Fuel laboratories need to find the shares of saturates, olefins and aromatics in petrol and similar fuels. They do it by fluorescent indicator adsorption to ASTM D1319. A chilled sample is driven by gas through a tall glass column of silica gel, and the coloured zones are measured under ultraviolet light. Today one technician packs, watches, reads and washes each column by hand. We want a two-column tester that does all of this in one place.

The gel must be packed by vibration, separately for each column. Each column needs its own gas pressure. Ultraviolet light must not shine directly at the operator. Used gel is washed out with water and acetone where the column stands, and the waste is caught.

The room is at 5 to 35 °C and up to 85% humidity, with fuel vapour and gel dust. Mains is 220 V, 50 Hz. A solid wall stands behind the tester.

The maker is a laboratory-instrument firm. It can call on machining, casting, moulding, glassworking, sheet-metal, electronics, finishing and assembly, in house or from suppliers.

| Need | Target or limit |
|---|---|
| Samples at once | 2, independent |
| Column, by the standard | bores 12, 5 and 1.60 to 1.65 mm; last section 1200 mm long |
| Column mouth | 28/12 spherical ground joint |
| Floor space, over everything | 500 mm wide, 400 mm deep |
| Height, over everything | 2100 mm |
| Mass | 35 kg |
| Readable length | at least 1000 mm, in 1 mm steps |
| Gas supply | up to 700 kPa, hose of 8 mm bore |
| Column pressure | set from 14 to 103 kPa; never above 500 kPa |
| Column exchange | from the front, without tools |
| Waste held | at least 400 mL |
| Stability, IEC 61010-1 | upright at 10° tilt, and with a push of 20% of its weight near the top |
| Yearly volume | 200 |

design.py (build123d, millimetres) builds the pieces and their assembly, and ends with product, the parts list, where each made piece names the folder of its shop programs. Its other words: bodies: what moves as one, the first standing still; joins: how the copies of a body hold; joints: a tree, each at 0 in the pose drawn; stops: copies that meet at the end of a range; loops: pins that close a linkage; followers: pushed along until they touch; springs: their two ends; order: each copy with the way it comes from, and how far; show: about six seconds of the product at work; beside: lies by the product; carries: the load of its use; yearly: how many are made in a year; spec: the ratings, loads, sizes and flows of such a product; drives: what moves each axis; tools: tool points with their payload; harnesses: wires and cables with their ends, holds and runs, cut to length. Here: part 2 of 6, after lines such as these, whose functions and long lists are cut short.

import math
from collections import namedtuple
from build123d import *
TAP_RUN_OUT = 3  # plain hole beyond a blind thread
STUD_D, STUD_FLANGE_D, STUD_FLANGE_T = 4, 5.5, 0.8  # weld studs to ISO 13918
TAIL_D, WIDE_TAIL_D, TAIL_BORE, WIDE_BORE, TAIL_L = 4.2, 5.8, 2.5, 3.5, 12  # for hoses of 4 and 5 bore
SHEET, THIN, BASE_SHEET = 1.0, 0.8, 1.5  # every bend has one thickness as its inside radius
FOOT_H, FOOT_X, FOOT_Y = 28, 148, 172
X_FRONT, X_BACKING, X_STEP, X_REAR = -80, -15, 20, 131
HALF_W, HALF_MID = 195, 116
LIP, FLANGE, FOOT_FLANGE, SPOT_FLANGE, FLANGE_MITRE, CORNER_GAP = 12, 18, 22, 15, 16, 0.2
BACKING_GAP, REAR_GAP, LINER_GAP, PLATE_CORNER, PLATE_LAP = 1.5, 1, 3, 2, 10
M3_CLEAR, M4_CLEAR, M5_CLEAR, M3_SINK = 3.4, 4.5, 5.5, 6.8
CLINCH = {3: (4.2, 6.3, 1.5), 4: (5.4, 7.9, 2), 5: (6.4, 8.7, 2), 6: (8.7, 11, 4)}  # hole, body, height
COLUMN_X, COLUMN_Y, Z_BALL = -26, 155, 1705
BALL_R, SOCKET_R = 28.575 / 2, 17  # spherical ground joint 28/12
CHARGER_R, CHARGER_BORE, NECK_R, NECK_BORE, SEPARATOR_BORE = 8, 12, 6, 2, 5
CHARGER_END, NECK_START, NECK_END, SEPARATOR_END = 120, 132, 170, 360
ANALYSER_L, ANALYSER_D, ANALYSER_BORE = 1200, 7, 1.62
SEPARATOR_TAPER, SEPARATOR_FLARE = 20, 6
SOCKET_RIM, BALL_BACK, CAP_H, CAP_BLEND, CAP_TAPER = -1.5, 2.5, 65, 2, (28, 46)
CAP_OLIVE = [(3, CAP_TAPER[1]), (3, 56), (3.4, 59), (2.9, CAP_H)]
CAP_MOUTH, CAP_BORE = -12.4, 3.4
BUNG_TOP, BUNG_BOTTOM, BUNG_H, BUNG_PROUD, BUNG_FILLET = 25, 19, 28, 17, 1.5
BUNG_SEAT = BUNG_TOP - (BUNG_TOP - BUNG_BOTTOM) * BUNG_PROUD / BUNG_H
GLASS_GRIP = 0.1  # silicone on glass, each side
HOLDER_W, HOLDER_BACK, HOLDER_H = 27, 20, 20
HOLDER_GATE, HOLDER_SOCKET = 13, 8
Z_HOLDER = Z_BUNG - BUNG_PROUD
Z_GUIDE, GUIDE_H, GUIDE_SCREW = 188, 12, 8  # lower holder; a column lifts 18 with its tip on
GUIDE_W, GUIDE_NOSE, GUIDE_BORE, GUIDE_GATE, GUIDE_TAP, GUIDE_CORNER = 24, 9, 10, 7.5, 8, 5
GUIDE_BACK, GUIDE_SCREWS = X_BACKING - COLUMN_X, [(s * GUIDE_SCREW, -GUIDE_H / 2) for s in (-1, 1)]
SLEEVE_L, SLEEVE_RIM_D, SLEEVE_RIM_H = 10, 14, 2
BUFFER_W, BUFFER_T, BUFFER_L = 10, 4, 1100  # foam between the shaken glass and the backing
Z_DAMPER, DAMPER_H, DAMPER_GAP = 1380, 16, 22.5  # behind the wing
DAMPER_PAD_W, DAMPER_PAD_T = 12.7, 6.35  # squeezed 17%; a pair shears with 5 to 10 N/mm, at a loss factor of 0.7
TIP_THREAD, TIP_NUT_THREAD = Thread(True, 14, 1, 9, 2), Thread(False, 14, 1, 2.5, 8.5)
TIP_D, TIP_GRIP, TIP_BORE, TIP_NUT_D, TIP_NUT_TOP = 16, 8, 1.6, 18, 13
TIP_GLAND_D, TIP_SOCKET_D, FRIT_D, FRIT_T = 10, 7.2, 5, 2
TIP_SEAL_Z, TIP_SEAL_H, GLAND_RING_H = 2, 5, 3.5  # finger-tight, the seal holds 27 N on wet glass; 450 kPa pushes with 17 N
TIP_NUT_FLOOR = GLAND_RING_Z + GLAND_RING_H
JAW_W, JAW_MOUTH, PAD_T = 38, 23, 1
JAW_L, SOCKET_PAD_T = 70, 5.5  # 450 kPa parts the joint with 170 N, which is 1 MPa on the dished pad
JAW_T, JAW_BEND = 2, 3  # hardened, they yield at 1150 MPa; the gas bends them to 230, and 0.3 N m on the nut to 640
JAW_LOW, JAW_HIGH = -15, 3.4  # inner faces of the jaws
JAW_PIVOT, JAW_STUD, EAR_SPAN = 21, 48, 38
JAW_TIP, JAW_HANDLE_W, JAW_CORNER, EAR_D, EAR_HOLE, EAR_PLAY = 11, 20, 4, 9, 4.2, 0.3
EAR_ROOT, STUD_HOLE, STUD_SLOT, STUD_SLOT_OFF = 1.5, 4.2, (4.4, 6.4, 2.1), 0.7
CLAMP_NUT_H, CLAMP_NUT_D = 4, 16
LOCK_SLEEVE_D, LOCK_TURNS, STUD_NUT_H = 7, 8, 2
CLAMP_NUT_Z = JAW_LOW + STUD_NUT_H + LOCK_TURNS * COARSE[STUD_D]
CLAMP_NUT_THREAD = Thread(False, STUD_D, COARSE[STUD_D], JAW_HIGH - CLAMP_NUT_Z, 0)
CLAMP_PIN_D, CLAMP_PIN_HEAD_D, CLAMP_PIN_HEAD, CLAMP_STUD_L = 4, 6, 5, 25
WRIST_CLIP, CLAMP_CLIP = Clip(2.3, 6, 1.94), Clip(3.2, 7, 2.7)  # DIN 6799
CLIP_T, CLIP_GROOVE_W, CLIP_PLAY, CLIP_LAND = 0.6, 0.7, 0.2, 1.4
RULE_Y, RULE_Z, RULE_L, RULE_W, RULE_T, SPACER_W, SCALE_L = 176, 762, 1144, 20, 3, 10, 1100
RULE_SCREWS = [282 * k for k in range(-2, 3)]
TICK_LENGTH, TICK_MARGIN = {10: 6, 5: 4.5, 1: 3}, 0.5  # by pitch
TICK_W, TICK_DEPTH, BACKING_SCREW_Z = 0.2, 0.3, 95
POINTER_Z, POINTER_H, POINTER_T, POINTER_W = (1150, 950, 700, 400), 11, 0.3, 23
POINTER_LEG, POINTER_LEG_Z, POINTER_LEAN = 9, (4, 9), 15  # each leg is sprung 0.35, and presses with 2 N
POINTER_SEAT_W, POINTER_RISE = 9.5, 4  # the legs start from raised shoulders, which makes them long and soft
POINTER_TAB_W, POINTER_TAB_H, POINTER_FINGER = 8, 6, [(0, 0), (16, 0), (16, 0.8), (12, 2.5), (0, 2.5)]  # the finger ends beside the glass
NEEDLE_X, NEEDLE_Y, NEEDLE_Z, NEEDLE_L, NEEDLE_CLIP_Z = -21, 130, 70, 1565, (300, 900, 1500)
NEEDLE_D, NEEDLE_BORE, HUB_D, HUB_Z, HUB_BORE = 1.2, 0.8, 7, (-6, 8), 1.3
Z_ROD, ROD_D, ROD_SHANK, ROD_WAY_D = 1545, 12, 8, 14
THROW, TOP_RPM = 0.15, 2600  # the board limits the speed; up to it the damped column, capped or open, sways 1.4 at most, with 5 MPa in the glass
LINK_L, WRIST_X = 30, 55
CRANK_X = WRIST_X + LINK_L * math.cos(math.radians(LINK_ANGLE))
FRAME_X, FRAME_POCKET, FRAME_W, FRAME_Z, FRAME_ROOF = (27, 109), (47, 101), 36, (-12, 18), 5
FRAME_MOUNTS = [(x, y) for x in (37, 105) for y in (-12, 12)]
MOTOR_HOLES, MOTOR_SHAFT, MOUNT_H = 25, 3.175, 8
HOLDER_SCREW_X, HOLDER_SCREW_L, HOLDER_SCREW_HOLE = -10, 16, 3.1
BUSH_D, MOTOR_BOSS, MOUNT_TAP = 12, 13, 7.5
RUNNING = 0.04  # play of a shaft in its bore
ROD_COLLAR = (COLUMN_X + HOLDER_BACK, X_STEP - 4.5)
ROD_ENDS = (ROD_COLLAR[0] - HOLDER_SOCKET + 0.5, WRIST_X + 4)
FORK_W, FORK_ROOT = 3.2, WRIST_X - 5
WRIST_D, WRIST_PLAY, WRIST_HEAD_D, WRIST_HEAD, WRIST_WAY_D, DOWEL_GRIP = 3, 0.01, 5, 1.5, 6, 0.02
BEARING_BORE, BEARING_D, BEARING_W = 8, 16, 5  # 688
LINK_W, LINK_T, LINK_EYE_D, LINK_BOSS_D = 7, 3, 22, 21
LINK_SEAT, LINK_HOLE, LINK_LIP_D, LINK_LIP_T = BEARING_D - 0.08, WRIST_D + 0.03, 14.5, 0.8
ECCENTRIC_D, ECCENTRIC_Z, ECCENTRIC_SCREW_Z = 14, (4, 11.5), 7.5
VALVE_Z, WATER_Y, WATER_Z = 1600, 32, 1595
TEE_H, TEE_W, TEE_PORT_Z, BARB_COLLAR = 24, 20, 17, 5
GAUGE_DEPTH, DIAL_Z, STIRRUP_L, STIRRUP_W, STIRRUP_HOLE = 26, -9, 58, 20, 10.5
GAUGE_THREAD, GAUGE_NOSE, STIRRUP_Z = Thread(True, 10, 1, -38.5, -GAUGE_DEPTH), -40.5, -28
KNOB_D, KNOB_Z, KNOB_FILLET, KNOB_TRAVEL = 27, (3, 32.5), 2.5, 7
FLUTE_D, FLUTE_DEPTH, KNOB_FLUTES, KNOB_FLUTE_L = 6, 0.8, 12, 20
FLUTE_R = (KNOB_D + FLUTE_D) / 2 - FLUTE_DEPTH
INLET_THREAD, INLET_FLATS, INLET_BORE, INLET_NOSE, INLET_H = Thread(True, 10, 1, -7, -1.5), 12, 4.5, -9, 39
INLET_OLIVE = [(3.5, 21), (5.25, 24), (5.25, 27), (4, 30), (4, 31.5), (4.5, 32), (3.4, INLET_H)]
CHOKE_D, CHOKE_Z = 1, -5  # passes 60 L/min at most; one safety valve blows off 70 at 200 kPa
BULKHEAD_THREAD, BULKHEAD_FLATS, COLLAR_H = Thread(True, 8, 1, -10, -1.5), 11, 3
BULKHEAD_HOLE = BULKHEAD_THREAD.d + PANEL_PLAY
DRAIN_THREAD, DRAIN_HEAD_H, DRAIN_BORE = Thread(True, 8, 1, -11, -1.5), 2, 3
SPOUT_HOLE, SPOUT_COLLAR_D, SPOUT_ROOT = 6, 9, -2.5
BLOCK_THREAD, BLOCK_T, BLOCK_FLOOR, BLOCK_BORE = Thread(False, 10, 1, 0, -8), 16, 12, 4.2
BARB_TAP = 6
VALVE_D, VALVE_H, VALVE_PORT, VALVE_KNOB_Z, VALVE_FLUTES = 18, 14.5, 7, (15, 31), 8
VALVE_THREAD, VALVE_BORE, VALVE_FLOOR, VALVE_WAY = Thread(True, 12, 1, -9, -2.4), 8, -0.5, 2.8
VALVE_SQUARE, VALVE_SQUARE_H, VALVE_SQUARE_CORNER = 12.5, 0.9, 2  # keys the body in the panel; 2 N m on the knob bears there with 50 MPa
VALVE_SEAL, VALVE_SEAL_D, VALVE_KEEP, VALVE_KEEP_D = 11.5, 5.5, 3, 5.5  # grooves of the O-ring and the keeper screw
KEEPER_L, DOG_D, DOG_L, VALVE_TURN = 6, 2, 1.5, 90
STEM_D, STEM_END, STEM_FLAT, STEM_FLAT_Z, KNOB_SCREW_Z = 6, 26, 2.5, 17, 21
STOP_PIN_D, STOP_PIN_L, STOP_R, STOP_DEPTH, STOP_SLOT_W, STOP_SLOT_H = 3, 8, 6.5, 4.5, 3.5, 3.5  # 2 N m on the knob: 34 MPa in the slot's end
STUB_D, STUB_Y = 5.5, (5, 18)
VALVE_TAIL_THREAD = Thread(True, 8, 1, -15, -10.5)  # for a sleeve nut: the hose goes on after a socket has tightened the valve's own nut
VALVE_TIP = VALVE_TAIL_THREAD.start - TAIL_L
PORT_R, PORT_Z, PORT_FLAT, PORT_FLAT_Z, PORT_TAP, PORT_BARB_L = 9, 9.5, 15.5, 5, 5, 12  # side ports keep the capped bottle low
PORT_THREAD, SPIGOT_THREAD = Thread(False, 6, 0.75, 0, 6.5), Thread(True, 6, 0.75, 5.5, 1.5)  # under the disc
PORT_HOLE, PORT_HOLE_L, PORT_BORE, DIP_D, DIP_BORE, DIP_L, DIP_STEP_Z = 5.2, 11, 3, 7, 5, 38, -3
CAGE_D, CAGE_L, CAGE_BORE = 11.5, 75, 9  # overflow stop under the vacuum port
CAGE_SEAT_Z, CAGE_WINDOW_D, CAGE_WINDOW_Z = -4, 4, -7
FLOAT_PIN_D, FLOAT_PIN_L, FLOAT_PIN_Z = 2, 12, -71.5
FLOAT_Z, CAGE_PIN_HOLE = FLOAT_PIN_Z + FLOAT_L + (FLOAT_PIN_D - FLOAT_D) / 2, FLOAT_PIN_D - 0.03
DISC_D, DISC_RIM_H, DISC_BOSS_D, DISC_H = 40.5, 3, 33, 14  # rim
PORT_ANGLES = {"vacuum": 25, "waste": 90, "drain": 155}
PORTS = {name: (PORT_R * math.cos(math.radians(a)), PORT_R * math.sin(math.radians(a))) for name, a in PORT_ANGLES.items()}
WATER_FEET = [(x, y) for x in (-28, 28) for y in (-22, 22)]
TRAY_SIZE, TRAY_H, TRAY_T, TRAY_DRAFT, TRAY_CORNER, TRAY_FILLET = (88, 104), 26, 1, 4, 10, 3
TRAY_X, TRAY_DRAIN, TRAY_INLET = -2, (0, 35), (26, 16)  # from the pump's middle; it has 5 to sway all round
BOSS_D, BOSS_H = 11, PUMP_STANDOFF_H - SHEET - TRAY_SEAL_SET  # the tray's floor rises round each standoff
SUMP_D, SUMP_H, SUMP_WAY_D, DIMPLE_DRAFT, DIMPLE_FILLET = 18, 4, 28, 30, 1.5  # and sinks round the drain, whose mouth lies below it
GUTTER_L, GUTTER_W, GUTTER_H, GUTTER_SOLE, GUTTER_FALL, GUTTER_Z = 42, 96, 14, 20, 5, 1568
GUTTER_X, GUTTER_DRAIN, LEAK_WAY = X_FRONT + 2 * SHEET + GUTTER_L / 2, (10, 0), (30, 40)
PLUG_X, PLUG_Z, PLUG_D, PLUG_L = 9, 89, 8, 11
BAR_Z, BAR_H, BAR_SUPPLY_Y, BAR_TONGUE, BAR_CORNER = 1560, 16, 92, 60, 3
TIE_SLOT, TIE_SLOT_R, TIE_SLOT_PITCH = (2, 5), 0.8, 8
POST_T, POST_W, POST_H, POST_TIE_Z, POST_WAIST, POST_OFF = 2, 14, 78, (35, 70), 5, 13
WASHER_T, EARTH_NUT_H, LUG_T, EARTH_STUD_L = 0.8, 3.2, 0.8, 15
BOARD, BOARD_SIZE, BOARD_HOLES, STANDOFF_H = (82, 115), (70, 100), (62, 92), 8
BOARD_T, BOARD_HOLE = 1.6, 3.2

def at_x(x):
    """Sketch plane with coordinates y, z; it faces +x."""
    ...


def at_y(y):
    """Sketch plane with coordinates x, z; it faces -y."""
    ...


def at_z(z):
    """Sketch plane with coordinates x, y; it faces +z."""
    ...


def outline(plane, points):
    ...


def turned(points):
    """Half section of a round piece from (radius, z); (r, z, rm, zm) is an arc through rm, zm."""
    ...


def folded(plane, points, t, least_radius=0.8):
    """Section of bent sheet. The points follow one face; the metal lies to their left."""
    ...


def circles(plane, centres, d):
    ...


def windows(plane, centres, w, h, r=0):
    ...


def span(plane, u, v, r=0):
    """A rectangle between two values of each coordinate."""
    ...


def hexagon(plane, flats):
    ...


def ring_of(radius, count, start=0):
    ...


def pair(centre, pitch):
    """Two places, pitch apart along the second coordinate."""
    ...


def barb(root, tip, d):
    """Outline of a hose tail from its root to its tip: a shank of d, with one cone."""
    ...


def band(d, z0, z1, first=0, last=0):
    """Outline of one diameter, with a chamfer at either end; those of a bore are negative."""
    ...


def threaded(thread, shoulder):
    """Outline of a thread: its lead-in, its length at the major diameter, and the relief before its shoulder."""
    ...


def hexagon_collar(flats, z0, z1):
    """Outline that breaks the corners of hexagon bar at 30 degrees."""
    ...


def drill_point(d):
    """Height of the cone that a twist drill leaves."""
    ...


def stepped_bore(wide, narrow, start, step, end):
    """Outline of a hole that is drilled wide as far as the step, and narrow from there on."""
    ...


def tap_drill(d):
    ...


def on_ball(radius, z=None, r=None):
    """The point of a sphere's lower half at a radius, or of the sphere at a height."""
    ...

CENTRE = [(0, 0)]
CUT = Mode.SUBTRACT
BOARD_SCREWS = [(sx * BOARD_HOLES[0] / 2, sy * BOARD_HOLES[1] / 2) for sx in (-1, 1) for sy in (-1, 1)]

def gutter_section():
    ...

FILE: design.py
def make_gutter():
    """Behind the panel, between the wet joints and the switches; it falls from both sides to its spout. z = 0 is its underside"""
    with BuildPart() as gutter:
        extrude(folded(at_x(0), gutter_section(), SHEET), GUTTER_L / 2, both=True)
        extrude(circles(at_z(0), [GUTTER_DRAIN], SPOUT_HOLE), SHEET, mode=CUT)
    return gutter.part


def make_gutter_end():
    """Seam welded on the gutter's front and rear edges"""
    with BuildPart() as end:
        extrude(outline(at_x(0), gutter_section()), SHEET / 2, both=True)
        fillet(end.edges().filter_by(Axis.X), SHEET)
    return end.part


def make_gutter_spout():
    """Silver brazed in from below, with its mouth flush in the gutter's sole; z = 0 is the gutter's underside"""
    tip = SPOUT_ROOT - TAIL_L
    with BuildPart() as spout:
        revolve(to_axis([*band(SPOUT_HOLE - 0.1, SHEET, 0, 0.2), *band(SPOUT_COLLAR_D, 0, SPOUT_ROOT, 0.3, 0.3), *barb(SPOUT_ROOT, tip, TAIL_D)]), Axis.Z)
        extrude(circles(at_z(SHEET), CENTRE, DRAIN_BORE), tip - SHEET, mode=CUT)
    return spout.part


def make_hose_bar():
    """Spans the cheeks; gas, water and waste hoses are tied to it through its slots"""
    t, y = BASE_SHEET, HALF_MID - SHEET
    ties = [(across, 0) for across in (-BAR_SUPPLY_Y, -WATER_Y, 0, WATER_Y, BAR_SUPPLY_Y)] + [(-WATER_Y, -BAR_TONGUE)]
    with BuildPart() as bar:
        extrude(folded(at_z(0), [(X_STEP - FLANGE, -y), (X_STEP, -y), (X_STEP, y), (X_STEP - FLANGE, y)], t), BAR_H / 2, both=True)
        extrude(windows(at_x(X_STEP), [(-WATER_Y, -BAR_TONGUE / 2)], BAR_H, BAR_TONGUE + 2 * TIE_SLOT[1], BAR_CORNER), -t)
        extrude(windows(at_x(X_STEP), [(across + s * TIE_SLOT_PITCH / 2, z) for across, z in ties for s in (-1, 1)], *TIE_SLOT, TIE_SLOT_R), -t, mode=CUT)
    return bar.part


def make_tie_post():
    """Spot welded on a shelf; a loom lies on its face, x = 0, and its tie in a waist or through both slots"""
    with BuildPart() as post:
        extrude(folded(at_y(0), [(-SPOT_FLANGE, 0), (0, 0), (0, POST_H)], POST_T), POST_W / 2, both=True)
        fillet(post.edges().filter_by(Axis.X).group_by(Axis.Z)[-1], PLATE_CORNER)
        extrude(circles(at_x(0), [(s * POST_W / 2, z) for s in (-1, 1) for z in POST_TIE_Z], POST_WAIST), -POST_T, mode=CUT)
        extrude(windows(at_x(0), pair((0, POST_TIE_Z[1]), TIE_SLOT_PITCH), *TIE_SLOT[::-1], TIE_SLOT_R), -POST_T, mode=CUT)
    return post.part


# ---------------------------------------------------------------- columns

def charger_profile(socket_r=BALL_R):
    """Outside and bore, from the neck upward."""
    bore = CHARGER_BORE / 2
    return ([(NECK_R, -NECK_END), (NECK_R, -NECK_START), (CHARGER_R, -CHARGER_END), on_ball(SOCKET_R, r=CHARGER_R), (*on_ball(SOCKET_R, SOCKET_RIM), *on_ball(SOCKET_R, -9))],
            [(NECK_BORE / 2, -NECK_END), (NECK_BORE / 2, -NECK_START), (bore, -CHARGER_END), on_ball(socket_r, r=bore), (*on_ball(socket_r, SOCKET_RIM), *on_ball(socket_r, -8))])


def separator_profile():
    length, bore = SEPARATOR_END - NECK_END, SEPARATOR_BORE / 2
    return ([(ANALYSER_D / 2, -length), (NECK_R, SEPARATOR_TAPER - length), (NECK_R, 0)],
            [(ANALYSER_BORE / 2, -length), (bore, SEPARATOR_TAPER - length), (bore, -SEPARATOR_FLARE), (NECK_BORE / 2, 0)])


def cap_profile(ball_r=BALL_R):
    return ([on_ball(ball_r, CAP_MOUTH), (*on_ball(ball_r, BALL_BACK), *on_ball(ball_r, CAP_MOUTH / 2)),
             (CHARGER_R + CAP_BLEND, BALL_BACK), (CHARGER_R, BALL_BACK + CAP_BLEND), (CHARGER_R, CAP_TAPER[0]), *CAP_OLIVE],
            band(CHARGER_BORE, CAP_MOUTH, CAP_TAPER[0]) + band(CAP_BORE, CAP_TAPER[1], CAP_H))


def to_axis(profile):
    return turned([(0, profile[0][1]), *profile, (0, profile[-1][1])])


def make_charger():
    """Socket, charger and capillary neck; z = 0 is the centre of the joint."""
    outside, bore = charger_profile()
    with BuildPart() as charger:
        revolve(to_axis(outside), Axis.Z)
        revolve(to_axis(bore), Axis.Z, mode=CUT)
    return charger.part


def make_separator():
    """z = 0 is its upper end"""
    outside, bore = separator_profile()
    with BuildPart() as separator:
        revolve(to_axis(outside), Axis.Z)
        revolve(to_axis(bore), Axis.Z, mode=CUT)
    return separator.part


def make_analyser():
    """True-bore capillary, shrunk on a mandrel"""
    with BuildPart() as analyser:
        extrude(circles(at_z(0), CENTRE, ANALYSER_D), ANALYSER_L)
        extrude(circles(at_z(0), CENTRE, ANALYSER_BORE), ANALYSER_L, mode=CUT)
    return analyser.part


def make_ball_cap():
    """Ball member of the 28/12 joint, drawn down to a hose olive."""
    outside, bore = cap_profile()
    with BuildPart() as cap:
        revolve(to_axis(outside), Axis.Z)
        revolve(to_axis(bore), Axis.Z, mode=CUT)
    return cap.part


def make_bung():
    """Bored stopper on which the charger hangs; z = 0 is its top."""
    with BuildPart() as bung:
        Cone(BUNG_BOTTOM / 2, BUNG_TOP / 2, BUNG_H, align=(Align.CENTER, Align.CENTER, Align.MAX))
        fillet(bung.edges().sort_by(Axis.Z)[-1], BUNG_FILLET)
        extrude(circles(at_z(0), CENTRE, 2 * (NECK_R - GLASS_GRIP)), -BUNG_H, mode=CUT)
    return bung.part


def upper_holder_plan():
    with BuildSketch() as plan:
        Circle(HOLDER_W / 2)
        Rectangle(HOLDER_BACK, HOLDER_W, align=(Align.MIN, Align.CENTER))
        fillet(plan.vertices().group_by(Axis.X)[-1], 1)
    return plan.sketch


def make_upper_holder():
    """The origin lies on the column's axis, in the top face."""
    rod = Z_ROD - Z_HOLDER
    with BuildPart() as holder:
        extrude(upper_holder_plan(), -HOLDER_H)
        revolve(to_axis([(BUNG_SEAT / 2, 0), *band(BUNG_BOTTOM, BUNG_PROUD - BUNG_H, -HOLDER_H)]), Axis.Z, mode=CUT)
        extrude(span(at_z(0), (-HOLDER_W, 0), (-HOLDER_GATE / 2, HOLDER_GATE / 2)), -HOLDER_H, mode=CUT)  # the column leaves through this gate
        extrude(circles(at_x(HOLDER_BACK), [(0, rod)], ROD_SHANK), -HOLDER_SOCKET, mode=CUT)
        with Locations((HOLDER_SCREW_X - COLUMN_X, 0)):
            CounterSinkHole(HOLDER_SCREW_HOLE / 2, M3_SINK / 2, HOLDER_H, 90)  # its screw goes through the rod
    return holder.part


def lower_holder_plan():
    with BuildSketch() as plan:
        add(span(at_z(0), (-GUIDE_NOSE, GUIDE_BACK), (-GUIDE_W / 2, GUIDE_W / 2)))
        fillet(plan.vertices().group_by(Axis.X)[0], GUIDE_CORNER)
    return plan.sketch


def make_lower_holder():
    """The origin lies on the column's axis, in the top face"""
    with BuildPart() as holder:
        extrude(lower_holder_plan(), -GUIDE_H)
        extrude(circles(at_z(0), CENTRE, GUIDE_BORE), -GUIDE_H, mode=CUT)
        extrude(span(at_z(0), (-GUIDE_NOSE, 0), (-GUIDE_GATE / 2, GUIDE_GATE / 2)), -GUIDE_H, mode=CUT)
        extrude(circles(at_x(GUIDE_BACK), GUIDE_SCREWS, 3), -GUIDE_TAP, mode=CUT)  # M3
        extrude(circles(at_x(GUIDE_BACK), GUIDE_SCREWS, tap_drill(3)), -GUIDE_TAP - TAP_RUN_OUT, mode=CUT)
    return holder.part


def make_guide_sleeve():
    """Centres the analyser and lets it shake"""
    with BuildPart() as sleeve:
        extrude(circles(at_z(0), CENTRE, SLEEVE_RIM_D), SLEEVE_RIM_H)
        extrude(circles(at_z(0), CENTRE, GUIDE_BORE), -SLEEVE_L)
        fillet(sleeve.edges().sort_by(Axis.Z)[-1], 0.8)
        chamfer(sleeve.edges().sort_by(Axis.Z)[0], 0.6)
        extrude(circles(at_z(0), CENTRE, ANALYSER_D - 2 * GLASS_GRIP), SLEEVE_L, both=True, mode=CUT)
    return sleeve.part


def make_column_buffer():
    """x = 0 is stuck to the backing"""
    with BuildPart() as strip:
        extrude(windows(at_x(0), CENTRE, BUFFER_W, BUFFER_L), -BUFFER_T)
    return strip.part


def make_damper_fork():
    """Spot welded on a shoulder; it presses two pads on the separator, which leaves forward between them. The origin lies on the column's axis"""
    y, nose = DAMPER_GAP / 2 + BASE_SHEET, -DAMPER_H / 2
    with BuildPart() as bracket:
        extrude(folded(at_z(0), [(nose, -y), (GUIDE_BACK, -y), (GUIDE_BACK, y), (nose, y)], BASE_SHEET), DAMPER_H / 2, both=True)
        fillet(bracket.edges().filter_by(Axis.Y).group_by(Axis.X)[0], PLATE_CORNER)
    return bracket.part


def make_damper_pad():
    """z = 0 is stuck to the fork"""
    with BuildPart() as pad:
        extrude(windows(at_z(0), CENTRE, DAMPER_PAD_W, DAMPER_PAD_W), DAMPER_PAD_T)
    return pad.part


def make_outlet_tip():
    """Knurled; takes the analyser's end at z = 0, with the frit under it"""
    top = TIP_THREAD.start
    with BuildPart() as tip:
        revolve(to_axis([*threaded(TIP_THREAD, 0), *band(TIP_D, 0, -TIP_GRIP, 0.5, 0.5), *barb(-TIP_GRIP, -TIP_GRIP - TAIL_L, TAIL_D)]), Axis.Z)
        for d, depth in ((TIP_GLAND_D, top - TIP_SEAL_Z), (TIP_SOCKET_D, top), (FRIT_D, top + FRIT_T), (TIP_BORE, top + TIP_GRIP + TAIL_L)):
            extrude(circles(at_z(top), CENTRE, d), -depth, mode=CUT)
        chamfer(tip.edges().group_by(Axis.Z)[-1].sort_by(SortBy.RADIUS)[0], 0.2)
    return tip.part


def make_gland_ring():
    """Stands proud of the tip, so that the nut squeezes the seal onto the glass"""
    with BuildPart() as ring:
        revolve(turned([*band(TIP_GLAND_D - 0.1, 0, GLAND_RING_H, 0.2, 0.2), *band(TIP_SOCKET_D, GLAND_RING_H, 0)]), Axis.Z)
    return ring.part


def make_tip_nut():
    """Knurled; it bears on the gland ring alone"""
    with BuildPart() as nut:
        revolve(to_axis(band(TIP_NUT_D, TIP_NUT_THREAD.start, TIP_NUT_TOP, 0.5, 0.5)), Axis.Z)
        revolve(to_axis(threaded(TIP_NUT_THREAD, TIP_NUT_FLOOR)), Axis.Z, mode=CUT)
        extrude(circles(at_z(0), CENTRE, ANALYSER_D + 0.5), TIP_NUT_TOP, mode=CUT)
    return nut.part


def fork(plane, reach, mouth=JAW_MOUTH):
    """Plan of a jaw or pad: open toward +y, with its tail toward -y."""
    with BuildSketch(plane) as sketch:
        Circle(JAW_W / 2)
        if reach:
            with Locations((0, -reach / 2)):
                RectangleRounded(JAW_HANDLE_W, reach, JAW_CORNER)
        Circle(mouth / 2, mode=CUT)
        Rectangle(mouth, JAW_W, align=(Align.CENTER, Align.MIN), mode=CUT)
        with Locations((0, JAW_TIP)):
            Rectangle(JAW_W, JAW_W, align=(Align.CENTER, Align.MIN), mode=CUT)
    return sketch.sketch


def jaw(ear_span):
    """Forked lever with two ears; z = 0 is its inner face, and the ears rise from it."""
    x, pivot = ear_span / 2, (JAW_HIGH - JAW_LOW) / 2
    with BuildPart() as lever:
        extrude(fork(at_z(0), JAW_L), -JAW_T)
        extrude(folded(at_y(-JAW_PIVOT), [(-x, pivot), (-x, -JAW_T), (x, -JAW_T), (x, pivot)], JAW_T, JAW_BEND), EAR_D / 2, both=True)
        for start in (-x, x - JAW_T):
            extrude(circles(at_x(start), [(-JAW_PIVOT, pivot)], EAR_D), JAW_T)
        extrude(circles(at_x(0), [(-JAW_PIVOT, pivot)], EAR_HOLE), x, both=True, mode=CUT)
        for s in (-1, 1):  # no sharp corner is left at an ear's root
            extrude(circles(at_z(0), [(s * JAW_HANDLE_W / 2, EAR_D / 2 + EAR_ROOT - JAW_PIVOT)], 2 * EAR_ROOT), -JAW_T, mode=CUT)
            fillet(lever.edges().filter_by(Axis.Z).sort_by_distance((s * JAW_HANDLE_W / 2, -JAW_PIVOT - EAR_D / 2, -JAW_T / 2))[0], EAR_ROOT)
    return lever.part


def make_lower_jaw():
    with BuildPart() as lever:
        add(jaw(EAR_SPAN))
        extrude(circles(at_z(0), [(0, -JAW_STUD)], STUD_HOLE), -JAW_T, mode=CUT)
    return lever.part


def make_upper_jaw():
    with BuildPart() as lever:
        mirror(jaw(EAR_SPAN - 2 * (JAW_T + EAR_PLAY)), Plane.XY)
        extrude(windows(at_z(0), [(0, STUD_SLOT_OFF - JAW_STUD)], *STUD_SLOT), JAW_T, mode=CUT)
    return lever.part


def make_jaw_pad():
    """Keeps the upper jaw off the ball's flat back"""
    with BuildPart() as pad:
        extrude(fork(at_z(0), 0), PAD_T)
    return pad.part


def make_socket_pad():
    """Dished to the socket, with a lip over the lower jaw's edge; z = 0 lies on the jaw"""
    plan = fork(at_z(0), 0, JAW_MOUTH - 2 * PAD_T)
    with BuildPart() as pad:
        extrude(plan, SOCKET_PAD_T)
        extrude(plan, -JAW_T)
        extrude(fork(at_z(0), 0), -JAW_T, mode=CUT)
        with Locations((0, 0, -JAW_LOW)):
            Sphere(SOCKET_R - GLASS_GRIP, rotation=(0, 0, 90), mode=CUT)
    return pad.part


def clevis_pin(d, grip, head_d, head, clip):
    """z = 0 is under the head; the groove takes the E-clip."""
    near = -grip - CLIP_PLAY
    far = near - CLIP_GROOVE_W
    with BuildPart() as pin:
        revolve(to_axis([*band(head_d, head, 0, 0.5), *band(d, 0, near), *band(clip.groove, near, far), *band(d, far, far - CLIP_LAND, 0, 0.3)]), Axis.Z)
    return pin.part


def make_clamp_pin():
    return clevis_pin(CLAMP_PIN_D, EAR_SPAN, CLAMP_PIN_HEAD_D, CLAMP_PIN_HEAD, CLAMP_CLIP)


def make_clamp_nut():
    """Knurled. Run up, its sleeve bears under the upper handle, so that the gas cannot part the jaws."""
    top = CLAMP_NUT_THREAD.start
    with BuildPart() as nut:
        revolve(to_axis([*band(CLAMP_NUT_D, 0, CLAMP_NUT_H, 0.5, 0.5), *band(LOCK_SLEEVE_D, CLAMP_NUT_H, top, 0, 0.3)]), Axis.Z)
        extrude(circles(at_z(0), CENTRE, CLAMP_NUT_THREAD.d), top, mode=CUT)
    return nut.part


def tube(outside, bore, length):
    with BuildPart() as piece:
        extrude(circles(at_z(0), CENTRE, outside), length)
        extrude(circles(at_z(0), CENTRE, bore), length, mode=CUT)
    return piece.part


# wire, outside, active coils, free length, fitted length
CLAMP_SPRING = (0.9, 11, 3, 16, JAW_HIGH - CLAMP_NUT_Z - CLAMP_NUT_H)  # 7 N with the nut backed off


def coil(spring):
    wire, outside, _, _, fitted = spring
    return tube(outside, outside - 2 * wire, fitted)


def make_clamp_spring():
    return coil(CLAMP_SPRING)


# ---------------------------------------------------------------- rules and wash needle

TICKS = [(z, next(length for pitch, length in TICK_LENGTH.items() if z % pitch == 0)) for z in range(-SCALE_L // 2, SCALE_L // 2 + 1, min(TICK_LENGTH))]


def rule_strip(width):
    with BuildPart() as strip:
        extrude(windows(at_x(0), CENTRE, width, RULE_L), RULE_T)
        extrude(circles(at_x(0), [(0, z) for z in RULE_SCREWS], M3_CLEAR), RULE_T, mode=CUT)
    return strip.part


def make_rule():
    """x = 0 is the engraved face; the ticks lie along the +y edge."""
    with BuildPart() as rule:
        add(rule_strip(RULE_W))
        with Locations(*[Plane((0, 0, z), z_dir=(-1, 0, 0)) for z in RULE_SCREWS[1:-1]]):
            CounterSinkHole(M3_CLEAR / 2, M3_SINK / 2, RULE_T, 90)
        add([Solid.make_box(TICK_DEPTH, length, TICK_W, Plane((0, RULE_W / 2 - TICK_MARGIN - length, z - TICK_W / 2))) for z, length in TICKS], mode=CUT, clean=False)
    return rule.part


def make_rule_spacer():
    return rule_strip(SPACER_W)


def make_pointer():
    """Spring clip with a finger tab; its legs lean in and press on the rule's rear edges. x = 0 lies on the rule's face, and z = 0 is the edge that is read."""
    t, y, (low, high) = POINTER_T, POINTER_W / 2, POINTER_LEG_Z
    leg = [(0, POINTER_SEAT_W / 2), (-POINTER_RISE, y), (POINTER_LEG - POINTER_RISE, y - POINTER_LEG * math.tan(math.radians(POINTER_LEAN)))]
    with BuildPart() as pointer:
        extrude(folded(at_z(low), [(u, -v) for u, v in leg[::-1]] + leg, t), high - low, dir=UP)
        extrude(folded(at_y(0), [(0, 0), (0, POINTER_H), (-POINTER_TAB_H, POINTER_H)], t), POINTER_TAB_W / 2, both=True)
        extrude(outline(at_x(-t), POINTER_FINGER), t)
    return pointer.part


def make_mirrored_pointer():
    """Meets a pointer edge to edge, so that the shortest zone can be marked."""
    with BuildPart() as pointer:
        mirror(make_pointer(), Plane.XY)
    return pointer.part


def make_wash_needle():
    """Supple: it is fed into a column hand over hand, and springs back from a radius of 40."""
    return tube(NEEDLE_D, NEEDLE_BORE, NEEDLE_L)


def make_needle_hub():
    """z = 0 is the needle's upper end."""
    nose, root = HUB_Z
    with BuildPart() as hub:
        revolve(to_axis([*band(HUB_D, nose, root, 1.5), *barb(root, root + TAIL_L, TAIL_D)]), Axis.Z)
        revolve(to_axis(stepped_bore(TAIL_BORE, HUB_BORE, root + TAIL_L, 0, nose)), Axis.Z, mode=CUT)
    return hub.part


# ---------------------------------------------------------------- vibrator

def frame_plan():
    return span(at_z(FRAME_Z[0]), FRAME_X, (-FRAME_W / 2, FRAME_W / 2), PLATE_CORNER)


def make_vibrator_frame():
    """Bridge with the motor on top and the rod's bush in its front leg"""
    bottom, top = FRAME_Z
    with BuildPart() as frame:
        extrude(frame_plan(), top - bottom)
        extrude(span(at_y(0), FRAME_POCKET, (bottom, top - FRAME_ROOF)), FRAME_W / 2, both=True, mode=CUT)
        extrude(circles(at_x(FRAME_X[0]), CENTRE, BUSH_D), FRAME_POCKET[0] - FRAME_X[0], mode=CUT)  # H7 for the bush
        chamfer(frame.edges().filter_by(GeomType.CIRCLE).sort_by(Axis.X)[0], 0.5)
        extrude(circles(at_z(top), [(CRANK_X, 0)], MOTOR_BOSS), -FRAME_ROOF, mode=CUT)  # locates the motor
        extrude(circles(at_z(top), pair((CRANK_X, 0), MOTOR_HOLES), M3_CLEAR), -FRAME_ROOF, mode=CUT)
        extrude(circles(at_z(top), [(WRIST_X, 0)], WRIST_WAY_D), -FRAME_ROOF, mode=CUT)  # the wrist pin drops in here
        extrude(circles(at_z(bottom), FRAME_MOUNTS, 3), MOUNT_TAP, mode=CUT)  # M3
        extrude(circles(at_z(bottom), FRAME_MOUNTS, tap_drill(3)), MOUNT_TAP + TAP_RUN_OUT, mode=CUT)
    return frame.part


def rod_blank():
    with BuildPart() as rod:
        extrude(circles(at_x(ROD_ENDS[0]), CENTRE, ROD_SHANK - RUNNING), ROD_ENDS[1] - ROD_ENDS[0])
        extrude(circles(at_x(ROD_COLLAR[0]), CENTRE, ROD_D), ROD_COLLAR[1] - ROD_COLLAR[0])
        rims = rod.edges().filter_by(GeomType.CIRCLE)
        chamfer(rims.group_by(SortBy.RADIUS)[-1] + rims.group_by(Axis.X)[0] + rims.group_by(Axis.X)[-1], 0.4)
    return rod.part


def make_shaker_rod():
    """Along x: spigot with a tapped cross hole, collar, shank, and a fork for the link."""
    r = ROD_SHANK / 2
    with BuildPart() as rod:
        add(rod_blank())
        extrude(circles(at_z(0), [(HOLDER_SCREW_X, 0)], 3), r, both=True, mode=CUT)  # M3
        extrude(span(at_y(0), (FORK_ROOT, ROD_ENDS[1]), (-FORK_W / 2, FORK_W / 2)), r, both=True, mode=CUT)
        extrude(circles(at_z(0), [(WRIST_X, 0)], WRIST_D), r, both=True, mode=CUT)  # reamed for the pin
    return rod.part


def make_wrist_pin():
    """Slips in by hand"""
    return clevis_pin(WRIST_D - WRIST_PLAY, ROD_SHANK, WRIST_HEAD_D, WRIST_HEAD, WRIST_CLIP)


def link_plan():
    with BuildSketch() as plan:
        SlotCenterPoint((LINK_L / 2, 0), (LINK_L, 0), LINK_W)
        with Locations((LINK_L, 0)):
            Circle(LINK_EYE_D / 2)
        fillet(plan.vertices().filter_by_position(Axis.X, LINK_L / 2, LINK_L), LINK_W)
    return plan.sketch


def make_link():
    """The origin is the wrist pin"""
    eye = [(LINK_L, 0)]
    with BuildPart() as link:
        extrude(link_plan(), LINK_T / 2, both=True)
        extrude(circles(at_z(-BEARING_W / 2), eye, LINK_BOSS_D), BEARING_W + LINK_LIP_T)
        extrude(circles(at_z(0), eye, LINK_LIP_D), BEARING_W, mode=CUT)  # the link lies on the outer ring by this lip
        extrude(circles(at_z(0), eye, LINK_SEAT), BEARING_W / 2, both=True, mode=CUT)  # grips the bearing
        chamfer(link.edges().group_by(Axis.Z)[0].sort_by(SortBy.RADIUS)[0], 0.3)
        extrude(circles(at_z(0), CENTRE, LINK_HOLE), LINK_T / 2, both=True, mode=CUT)
    return link.part


def eccentric_journal():
    """With the shoulder for the bearing's inner ring, about its own axis."""
    with BuildPart() as journal:
        revolve(to_axis([*band(BEARING_BORE + 0.006, -BEARING_W / 2, BEARING_W / 2, 0.3), *band(BEARING_BORE + 2, BEARING_W / 2, ECCENTRIC_Z[0])]), Axis.Z)  # k5
    return journal.part


def make_eccentric():
    """About the motor's shaft; z = 0 is the middle of the journal"""
    with BuildPart() as eccentric:
        revolve(to_axis(band(ECCENTRIC_D, *ECCENTRIC_Z, 0, 0.5)), Axis.Z)
        add(Pos(0, THROW) * eccentric_journal())
        extrude(circles(at_z(0), CENTRE, MOTOR_SHAFT), ECCENTRIC_Z[1], both=True, mode=CUT)
        extrude(circles(at_y(0), [(0, ECCENTRIC_SCREW_Z)], 3), ECCENTRIC_D / 2, mode=CUT)  # M3
    return eccentric.part


# ---------------------------------------------------------------- gas and water fittings

def make_gas_inlet():
    """Olive for a hose of 8 bore; z = 0 lies on the roof. Its nose holds the choke, and seals on the washer in the tee block."""
    stem = threaded(INLET_THREAD, 0)
    with BuildPart() as inlet:
        revolve(to_axis([(stem[0][0], INLET_NOSE), *stem, *hexagon_collar(INLET_FLATS, 0, COLLAR_H), (INLET_OLIVE[0][0], COLLAR_H), *INLET_OLIVE]), Axis.Z)
        extrude(hexagon(at_z(0), INLET_FLATS), INLET_H, both=True, mode=Mode.INTERSECT)
        revolve(to_axis(stepped_bore(INLET_BORE, CHOKE_D, INLET_H, CHOKE_Z, INLET_NOSE)), Axis.Z, mode=CUT)
    return inlet.part


def port_block():
    """Flat bar with a threaded port at z = 0, whose flat floor takes a sealing washer, and an M5 port in either edge."""
    port = [(0, -TEE_PORT_Z)]
    with BuildPart() as block:
        extrude(windows(at_z(0), CENTRE, BLOCK_T, TEE_W), -TEE_H)
        extrude(circles(at_z(0), CENTRE, BLOCK_THREAD.d), BLOCK_THREAD.end, mode=CUT)
        extrude(circles(at_z(0), CENTRE, BLOCK_THREAD.d - BLOCK_THREAD.pitch), -BLOCK_FLOOR, mode=CUT)
        extrude(circles(at_y(0), port, BLOCK_BORE), TEE_W / 2, both=True, mode=CUT)
        for s in (-1, 1):
            extrude(circles(at_y(s * TEE_W / 2), port, 5), s * BARB_TAP, mode=CUT)
    return block.part


def make_tee_block():
    """Parts the gas between the regulators"""
    with BuildPart() as block:
        add(port_block())
        extrude(circles(at_z(0), CENTRE, WIDE_BORE), -TEE_PORT_Z, mode=CUT)
    return block.part


def make_gauge_block():
    """Gas comes in behind, reaches the gauge and the safety valve below, and leaves on top"""
    with BuildPart() as block:
        add(port_block())
        extrude(circles(at_z(0), CENTRE, BLOCK_BORE), -TEE_H, mode=CUT)
        extrude(circles(at_z(-TEE_H), CENTRE, 5), BARB_TAP, mode=CUT)  # M5
    return block.part


def make_gauge_bracket():
    """Stirrup that draws a gauge against the panel; z = 0 is its back"""
    x, h = STIRRUP_L / 2, -STIRRUP_Z - SHEET
    with BuildPart() as bracket:
        extrude(folded(at_y(0), [(-x, h), (-x, 0), (x, 0), (x, h)], BASE_SHEET), STIRRUP_W / 2, both=True)
        extrude(circles(at_z(0), CENTRE, STIRRUP_HOLE), BASE_SHEET, mode=CUT)
    return bracket.part


def make_bulkhead_nipple():
    """Tail for 8 x 5 hose outside, for 6 x 4 hose inside; z = 0 lies on the sheet."""
    root = BULKHEAD_THREAD.start
    with BuildPart() as nipple:
        revolve(to_axis([*barb(root, root - TAIL_L, TAIL_D)[::-1], *threaded(BULKHEAD_THREAD, 0), *hexagon_collar(BULKHEAD_FLATS, 0, COLLAR_H),
                         *barb(COLLAR_H, COLLAR_H + TAIL_L, WIDE_TAIL_D)]), Axis.Z)
        extrude(hexagon(at_z(0), BULKHEAD_FLATS), TAIL_L - root, both=True, mode=Mode.INTERSECT)
        revolve(to_axis(stepped_bore(WIDE_BORE, TAIL_BORE, COLLAR_H + TAIL_L, root / 2, root - TAIL_L)), Axis.Z, mode=CUT)
    return nipple.part


def make_drain_nipple():
    """Its low head lies on a rubber washer inside the tray, at z = 0"""
    root = DRAIN_THREAD.start
    with BuildPart() as nipple:
        revolve(to_axis([*barb(root, root - TAIL_L, TAIL_D)[::-1], *threaded(DRAIN_THREAD, 0), *hexagon_collar(BULKHEAD_FLATS, 0, DRAIN_HEAD_H)]), Axis.Z)
        extrude(hexagon(at_z(0), BULKHEAD_FLATS), TAIL_L - root, both=True, mode=Mode.INTERSECT)
        extrude(circles(at_z(0), CENTRE, DRAIN_BORE), TAIL_L - root, both=True, mode=CUT)
    return nipple.part

# ---------------------------------------------------------------- waste valve and bottle

def valve_blank():
    with BuildPart() as body:
        revolve(to_axis([*barb(VALVE_TAIL_THREAD.start, VALVE_TIP, TAIL_D)[::-1], *threaded(VALVE_TAIL_THREAD, VALVE_THREAD.start), *threaded(VALVE_THREAD, -VALVE_SQUARE_H),
                         *band(VALVE_D, -VALVE_SQUARE_H, VALVE_H, 0.3, 0.5)]), Axis.Z)
        revolve(to_axis([*band(VALVE_WAY, VALVE_TIP, VALVE_FLOOR), *band(VALVE_BORE, VALVE_FLOOR, VALVE_H - 1), (VALVE_BORE / 2 + 0.4, VALVE_H)]), Axis.Z, mode=CUT)
    return body.part


def valve_square():
    return windows(at_z(0), CENTRE, VALVE_SQUARE, VALVE_SQUARE, VALVE_SQUARE_CORNER)


def make_valve_body():
    r = VALVE_D / 2
    with BuildPart() as body:
        add(valve_blank())
        with BuildSketch():
            Circle(VALVE_D)
            add(valve_square(), mode=CUT)
        extrude(amount=-VALVE_SQUARE_H, mode=CUT)
        extrude(circles(at_y(r), [(0, VALVE_PORT)], STUB_D), r - STUB_Y[0], mode=CUT)
        extrude(circles(at_y(r), [(0, VALVE_PORT)], VALVE_WAY), r, mode=CUT)
        extrude(circles(at_y(0), [(0, VALVE_KEEP)], tap_drill(3)), r, mode=CUT)
        extrude(circles(at_y(-r), [(0, VALVE_KEEP)], 3), DOG_L - KEEPER_L, mode=CUT)  # M3; the keeper screw seats where the thread ends
        extrude(circles(at_z(VALVE_H), [(-STOP_R, 0)], STOP_PIN_D - DOWEL_GRIP), -STOP_DEPTH, mode=CUT)  # reamed for the stop pin
        extrude(circles(at_z(VALVE_H), [(-STOP_R, 0)], STOP_PIN_D - 0.2), -STOP_DEPTH - 1, mode=CUT)
    return body.part


def make_valve_plug():
    """Drawn shut: a quarter turn brings its side hole under the stub. The keeper screw in its lower groove holds it in"""
    shoulder = VALVE_KNOB_Z[0]
    with BuildPart() as plug:
        revolve(to_axis([*band(VALVE_BORE - RUNNING, VALVE_FLOOR + 0.2, shoulder, 0.3), *band(STEM_D - RUNNING, shoulder, STEM_END, 0, 0.4)]), Axis.Z)
        for d, z, width in ((VALVE_SEAL_D, VALVE_SEAL, 2), (VALVE_KEEP_D, VALVE_KEEP, DOG_D + 0.2)):
            revolve(span(at_y(0), (d / 2, VALVE_BORE), (z - width / 2, z + width / 2)), Axis.Z, mode=CUT)
        revolve(turned([(0, VALVE_FLOOR), *band(VALVE_WAY + 0.2, VALVE_FLOOR, VALVE_PORT + 1.5), (0, VALVE_PORT + 1.5 + drill_point(VALVE_WAY + 0.2))]), Axis.Z, mode=CUT)
        extrude(circles(at_x(0), [(0, VALVE_PORT)], VALVE_WAY), VALVE_BORE, mode=CUT)
        extrude(span(at_y(-STEM_FLAT), (-STEM_D / 2, STEM_D / 2), (STEM_FLAT_Z, STEM_END)), 1, mode=CUT)  # for the knob's set screw
    return plug.part


def make_valve_stub():
    """Tail for the upper suction hose; z = 0 is the floor of its seat."""
    length, root = STUB_Y[1] - STUB_Y[0], VALVE_D / 2 - STUB_Y[0] + 1.5
    with BuildPart() as stub:
        revolve(to_axis([*band(STUB_D - 0.1, 0, root - 1, 0.3), *barb(root, length, TAIL_D + 0.2)]), Axis.Z)
        extrude(circles(at_z(0), CENTRE, VALVE_WAY), length, mode=CUT)
    return stub.part


def stop_arc():
    """Middle line of the knob's slot; the body's stop pin meets its ends when the valve is shut and open."""
    play = math.degrees((STOP_SLOT_W - STOP_PIN_D) / 2 / STOP_R)
    return Edge.make_circle(STOP_R, start_angle=180 - VALVE_TURN + play, end_angle=180 - play)


def flutes(z, count):
    return circles(at_z(z), ring_of(FLUTE_R, count, 180 / count), FLUTE_D)


def make_valve_knob():
    z0, z1 = VALVE_KNOB_Z
    with BuildPart() as knob:
        revolve(to_axis(band(KNOB_D, z0, z1, 0.5, 1)), Axis.Z)
        revolve(to_axis(band(STEM_D, z0, STEM_END + 1, -0.3)), Axis.Z, mode=CUT)
        extrude(flutes(z0, VALVE_FLUTES), z1 - z0, mode=CUT)
        with BuildSketch(at_z(z0)):
            SlotArc(stop_arc(), STOP_SLOT_W)
        extrude(amount=STOP_SLOT_H, mode=CUT)
        extrude(circles(at_y(0), [(0, KNOB_SCREW_Z)], 3), KNOB_D / 2, mode=CUT)  # M3
    return knob.part


def port_face(angle):
    """The flat of one side port, facing outward."""
    out = Vector(1, 0, 0).rotate(Axis.Z, angle)
    return Plane(out * PORT_FLAT + (0, 0, PORT_Z), x_dir=Vector(0, 0, 1).cross(out), z_dir=out)


def disc_blank():
    with BuildPart() as disc:
        revolve(to_axis([*band(DISC_D, 0, DISC_RIM_H, 0.2, 0.2), *band(DISC_BOSS_D, DISC_RIM_H, DISC_H, 0, 0.5)]), Axis.Z)
    return disc.part


def make_port_disc():
    """Lies on the bottle's gasket; the open GL45 cap turns round it, under the barbs."""
    with BuildPart() as disc:
        add(disc_blank())
        extrude(circles(at_z(0), PORTS.values(), PORT_HOLE), PORT_HOLE_L, mode=CUT)
        extrude(circles(at_z(0), PORTS.values(), PORT_THREAD.d), PORT_THREAD.end, mode=CUT)
        for face in map(port_face, PORT_ANGLES.values()):
            extrude(span(face, (-PORT_R, PORT_R), (PORT_FLAT_Z - PORT_Z, DISC_H - PORT_Z)), PORT_R, mode=CUT)
            extrude(circles(face, CENTRE, tap_drill(5)), PORT_R - PORT_FLAT, mode=CUT)
            extrude(circles(face, CENTRE, 5), -PORT_TAP, mode=CUT)  # M5
    return disc.part


def make_dip_tube():
    """Leads slurry down through the bottle's neck, far below the float cage's windows, and widens to slow the jet; z = 0 is the disc's underside"""
    with BuildPart() as piece:
        revolve(to_axis([*threaded(SPIGOT_THREAD, 0), *band(DIP_D, 0, -DIP_L, 0.2, 0.3)]), Axis.Z)
        revolve(to_axis(stepped_bore(DIP_BORE, PORT_BORE, -DIP_L, DIP_STEP_Z, SPIGOT_THREAD.start)), Axis.Z, mode=CUT)
    return piece.part


def make_float_cage():
    """Air leaves by the windows over the float; when the waste reaches the bottle's shoulder, the float rises and shuts the cone"""
    with BuildPart() as cage:
        revolve(to_axis([*threaded(SPIGOT_THREAD, 0), *band(CAGE_D, 0, -CAGE_L, 0.3, 0.3)]), Axis.Z)
        revolve(to_axis(stepped_bore(CAGE_BORE, PORT_BORE, -CAGE_L, CAGE_SEAT_Z, SPIGOT_THREAD.start)), Axis.Z, mode=CUT)
        for plane in (at_x(0), at_y(0)):
            extrude(circles(plane, [(0, CAGE_WINDOW_Z)], CAGE_WINDOW_D), CAGE_D, both=True, mode=CUT)
        extrude(circles(at_x(0), [(0, FLOAT_PIN_Z)], CAGE_PIN_HOLE), CAGE_D, both=True, mode=CUT)  # reamed for the pin
    return cage.part


def make_hose_plug():
    """Shuts the wash cuff while it is parked."""
    with BuildPart() as plug:
        revolve(to_axis([*band(PLUG_D, 0, PLUG_L, 0.5, 0.3), *band(ANALYSER_D, PLUG_L, PLUG_L + TAIL_L, 0, 1)]), Axis.Z)
    return plug.part


def dimple(d, h, crown_r, foot_r):
    """A rounded cone that stands on z = 0, with a crown of d."""
    foot = d / 2 + h * math.tan(math.radians(DIMPLE_DRAFT))
    with BuildPart() as cone:
        revolve(to_axis([(d / 2, h), (foot, 0), *band(2 * (foot + foot_r), 0, -TRAY_T)]), Axis.Z)
        rims = lambda: cone.edges().filter_by(GeomType.CIRCLE).filter_by(lambda edge: edge.is_closed)
        fillet(rims().group_by(Axis.Z)[1].sort_by(SortBy.RADIUS)[0], foot_r)
        fillet(rims().sort_by(Axis.Z)[-1], crown_r)
    return cone.part


def tray_body(inset=0, height=TRAY_H):
    """The drip tray's outer form, or with its wall as the inset, the room in it; z = 0 is the tray's underside."""
    skin = TRAY_T - inset
    spread = 2 * skin * math.tan(math.radians(45 - DIMPLE_DRAFT / 2))
    boss = dimple(BOSS_D - spread, BOSS_H - TRAY_T, DIMPLE_FILLET + inset, DIMPLE_FILLET + skin)
    sump = dimple(SUMP_D + spread, SUMP_H, DIMPLE_FILLET + skin, DIMPLE_FILLET + inset)
    with BuildPart() as body:
        extrude(windows(at_z(inset), [(TRAY_X, 0)], *(side - 2 * inset for side in TRAY_SIZE), TRAY_CORNER - inset), height - inset, taper=-TRAY_DRAFT)
        fillet(body.edges().group_by(Axis.Z)[0], TRAY_FILLET - inset)
        with Locations(*[(*foot, inset) for foot in WATER_FEET]):
            add(boss, mode=CUT)
        with Locations((*TRAY_DRAIN, inset)):
            add(sump, rotation=(180, 0, 0))
    return body.part


def tray_inlet():
    """The inner face of the tray's front wall, where the gutter's hose comes in."""
    return Plane(Pos(TRAY_X + TRAY_T - TRAY_SIZE[0] / 2, 0, TRAY_T) * Rot(0, -TRAY_DRAFT, 0) * Location(at_x(0)) * Pos(*TRAY_INLET))


def make_drip_tray():
    """Under the water pump, so that a leak reaches neither the board nor the mains gear below"""
    with BuildPart() as tray:
        add(tray_body())
        add(tray_body(TRAY_T), mode=CUT)
        extrude(circles(at_z(BOSS_H), WATER_FEET, M4_CLEAR), -TRAY_T, mode=CUT)
        extrude(circles(at_z(-SUMP_H), [TRAY_DRAIN], BULKHEAD_HOLE), TRAY_T, mode=CUT)
        extrude(circles(tray_inlet(), CENTRE, BULKHEAD_HOLE), 2 * TRAY_T, both=True, mode=CUT)
    return tray.part


def make_speed_board():
    """Two pulse-width stages for the vibrators, with the 24 V fuse and the pumps' plugs"""
    with BuildPart() as board:
        extrude(windows(at_z(0), CENTRE, *BOARD_SIZE, PLATE_CORNER), BOARD_T)
        extrude(circles(at_z(0), BOARD_SCREWS, BOARD_HOLE), BOARD_T, mode=CUT)
    return board.part


# ---------------------------------------------------------------- standard parts

def shank(d, length):
    return [(d / 2, 0), (d / 2, 0.12 * d - length), (0.38 * d, -length), (0, -length)]


def make_pan_screw(length):
    """ISO 7045 M3"""
    with BuildPart() as screw:
        revolve(turned([(0, 2.4), (1.6, 2.4), (2.8, 1.1, 2.35, 1.9), (2.8, 0), *shank(3, length)]), Axis.Z)
        for w, h in ((3, 0.7), (0.7, 3)):
            extrude(windows(at_z(2.4), CENTRE, w, h), -1.5, mode=CUT)
    return screw.part


def make_button_screw(d, length):
    """ISO 7380"""
    r, h = 0.95 * d, 0.55 * d
    with BuildPart() as screw:
        revolve(turned([(0, h), (0.42 * r, h), (r, 0.15 * h, 0.76 * r, 0.68 * h), (r, 0), *shank(d, length)]), Axis.Z)
        extrude(hexagon(at_z(h), {3: 2, 4: 2.5, 5: 3}[d]), -0.6 * h, mode=CUT)
    return screw.part


def make_countersunk_screw(length):
    """ISO 10642 M3"""
    with BuildPart() as screw:
        revolve(turned([(0, 0), (3.36, 0), (1.5, -1.86), *shank(3, length)[1:]]), Axis.Z)
        extrude(hexagon(at_z(0), 2), -1.3, mode=CUT)
    return screw.part


def make_hexagon_screw(length):
    """ISO 4017 M4"""
    with BuildPart() as screw:
        revolve(turned([(0, 0), *shank(4, length)]), Axis.Z)
        extrude(hexagon(at_z(0), 7), 2.8)
    return screw.part


def make_set_screw(length):
    """ISO 4026 M3"""
    with BuildPart() as screw:
        revolve(turned([(0, 0), *shank(3, length)]), Axis.Z)
        extrude(hexagon(at_z(0), 1.5), -1.5, mode=CUT)
    return screw.part


def make_keeper_screw():
    """ISO 4028 M3"""
    with BuildPart() as screw:
        revolve(to_axis([*band(3, 0, DOG_L - KEEPER_L), *band(DOG_D, DOG_L - KEEPER_L, -KEEPER_L)]), Axis.Z)
        extrude(hexagon(at_z(0), 1.5), -1.5, mode=CUT)
    return screw.part


def make_nut(d, flats, height):
    with BuildPart() as nut:
        extrude(hexagon(at_z(0), flats), height)
        extrude(circles(at_z(0), CENTRE, d), height, mode=CUT)
    return nut.part


def make_clinch_nut(d):
    hole, body, height = CLINCH[d]
    with BuildPart() as nut:
        revolve(turned([(d / 2, -0.9), (hole / 2, -0.9), (hole / 2, 0), (body / 2, 0), (body / 2, height), (d / 2, height)]), Axis.Z)
    return nut.part


def make_pin(d, length):
    with BuildPart() as pin:
        extrude(circles(at_z(0), CENTRE, d), length)
    return pin.part


def make_weld_stud(length):
    """ISO 13918 PT, M4; z = 0 is the sheet."""
    with BuildPart() as stud:
        revolve(to_axis([*band(STUD_FLANGE_D, 0, STUD_FLANGE_T), *band(STUD_D, STUD_FLANGE_T, length, 0, 0.4)]), Axis.Z)
    return stud.part


def make_toothed_washer(bore, outside, t=WASHER_T):
    """DIN 6797; it bites through the paint, locks, and carries the earth."""
    with BuildPart() as washer:
        add(tube(outside, bore, t))
        extrude(circles(at_z(0), ring_of(outside / 2, 8), 1.5), t, mode=CUT)
    return washer.part


def make_e_clip(size):
    """DIN 6799"""
    with BuildPart() as clip:
        add(tube(size.outside, size.groove, CLIP_T))
        extrude(span(at_z(0), (0, size.outside / 2), (-size.gap / 2, size.gap / 2)), CLIP_T, mode=CUT)
    return clip.part


def make_o_ring(bore, cord):
    with BuildPart() as ring:
        Torus((bore + cord) / 2, cord / 2)
    return ring.part


def make_grommet(bore, hole, outside, lip):
    """z = 0 is the sheet's face."""
    with BuildPart() as grommet:
        revolve(turned([(bore / 2, lip), (outside / 2 - 0.7, lip), (outside / 2, lip - 0.7), (outside / 2, 0), (hole / 2, 0), (hole / 2, -SHEET),
                        (outside / 2, -SHEET), (outside / 2, -SHEET - 1), (outside / 2 - 0.7, -SHEET - 1.7), (bore / 2, -SHEET - 1.7)]), Axis.Z)
    return grommet.part


# ---------------------------------------------------------------- bought units

def make_foot():
    with BuildPart() as foot:
        revolve(turned([(0, 0), (18.5, 0), (23, 20), (23, FOOT_H), (3, FOOT_H), (3, FOOT_H + 12), (0, FOOT_H + 12)]), Axis.Z)
        fillet(foot.edges().filter_by(GeomType.CIRCLE).sort_by(Axis.Z)[0], 3)
    return foot.part


def make_rubber_mount():
    with BuildPart() as mount:
        revolve(turned([(1.5, 0), (4, 0), (4, MOUNT_H), (1.5, MOUNT_H), (1.5, MOUNT_H + 6), (0, MOUNT_H + 6), (0, 4), (1.5, 4)]), Axis.Z)
    return mount.part
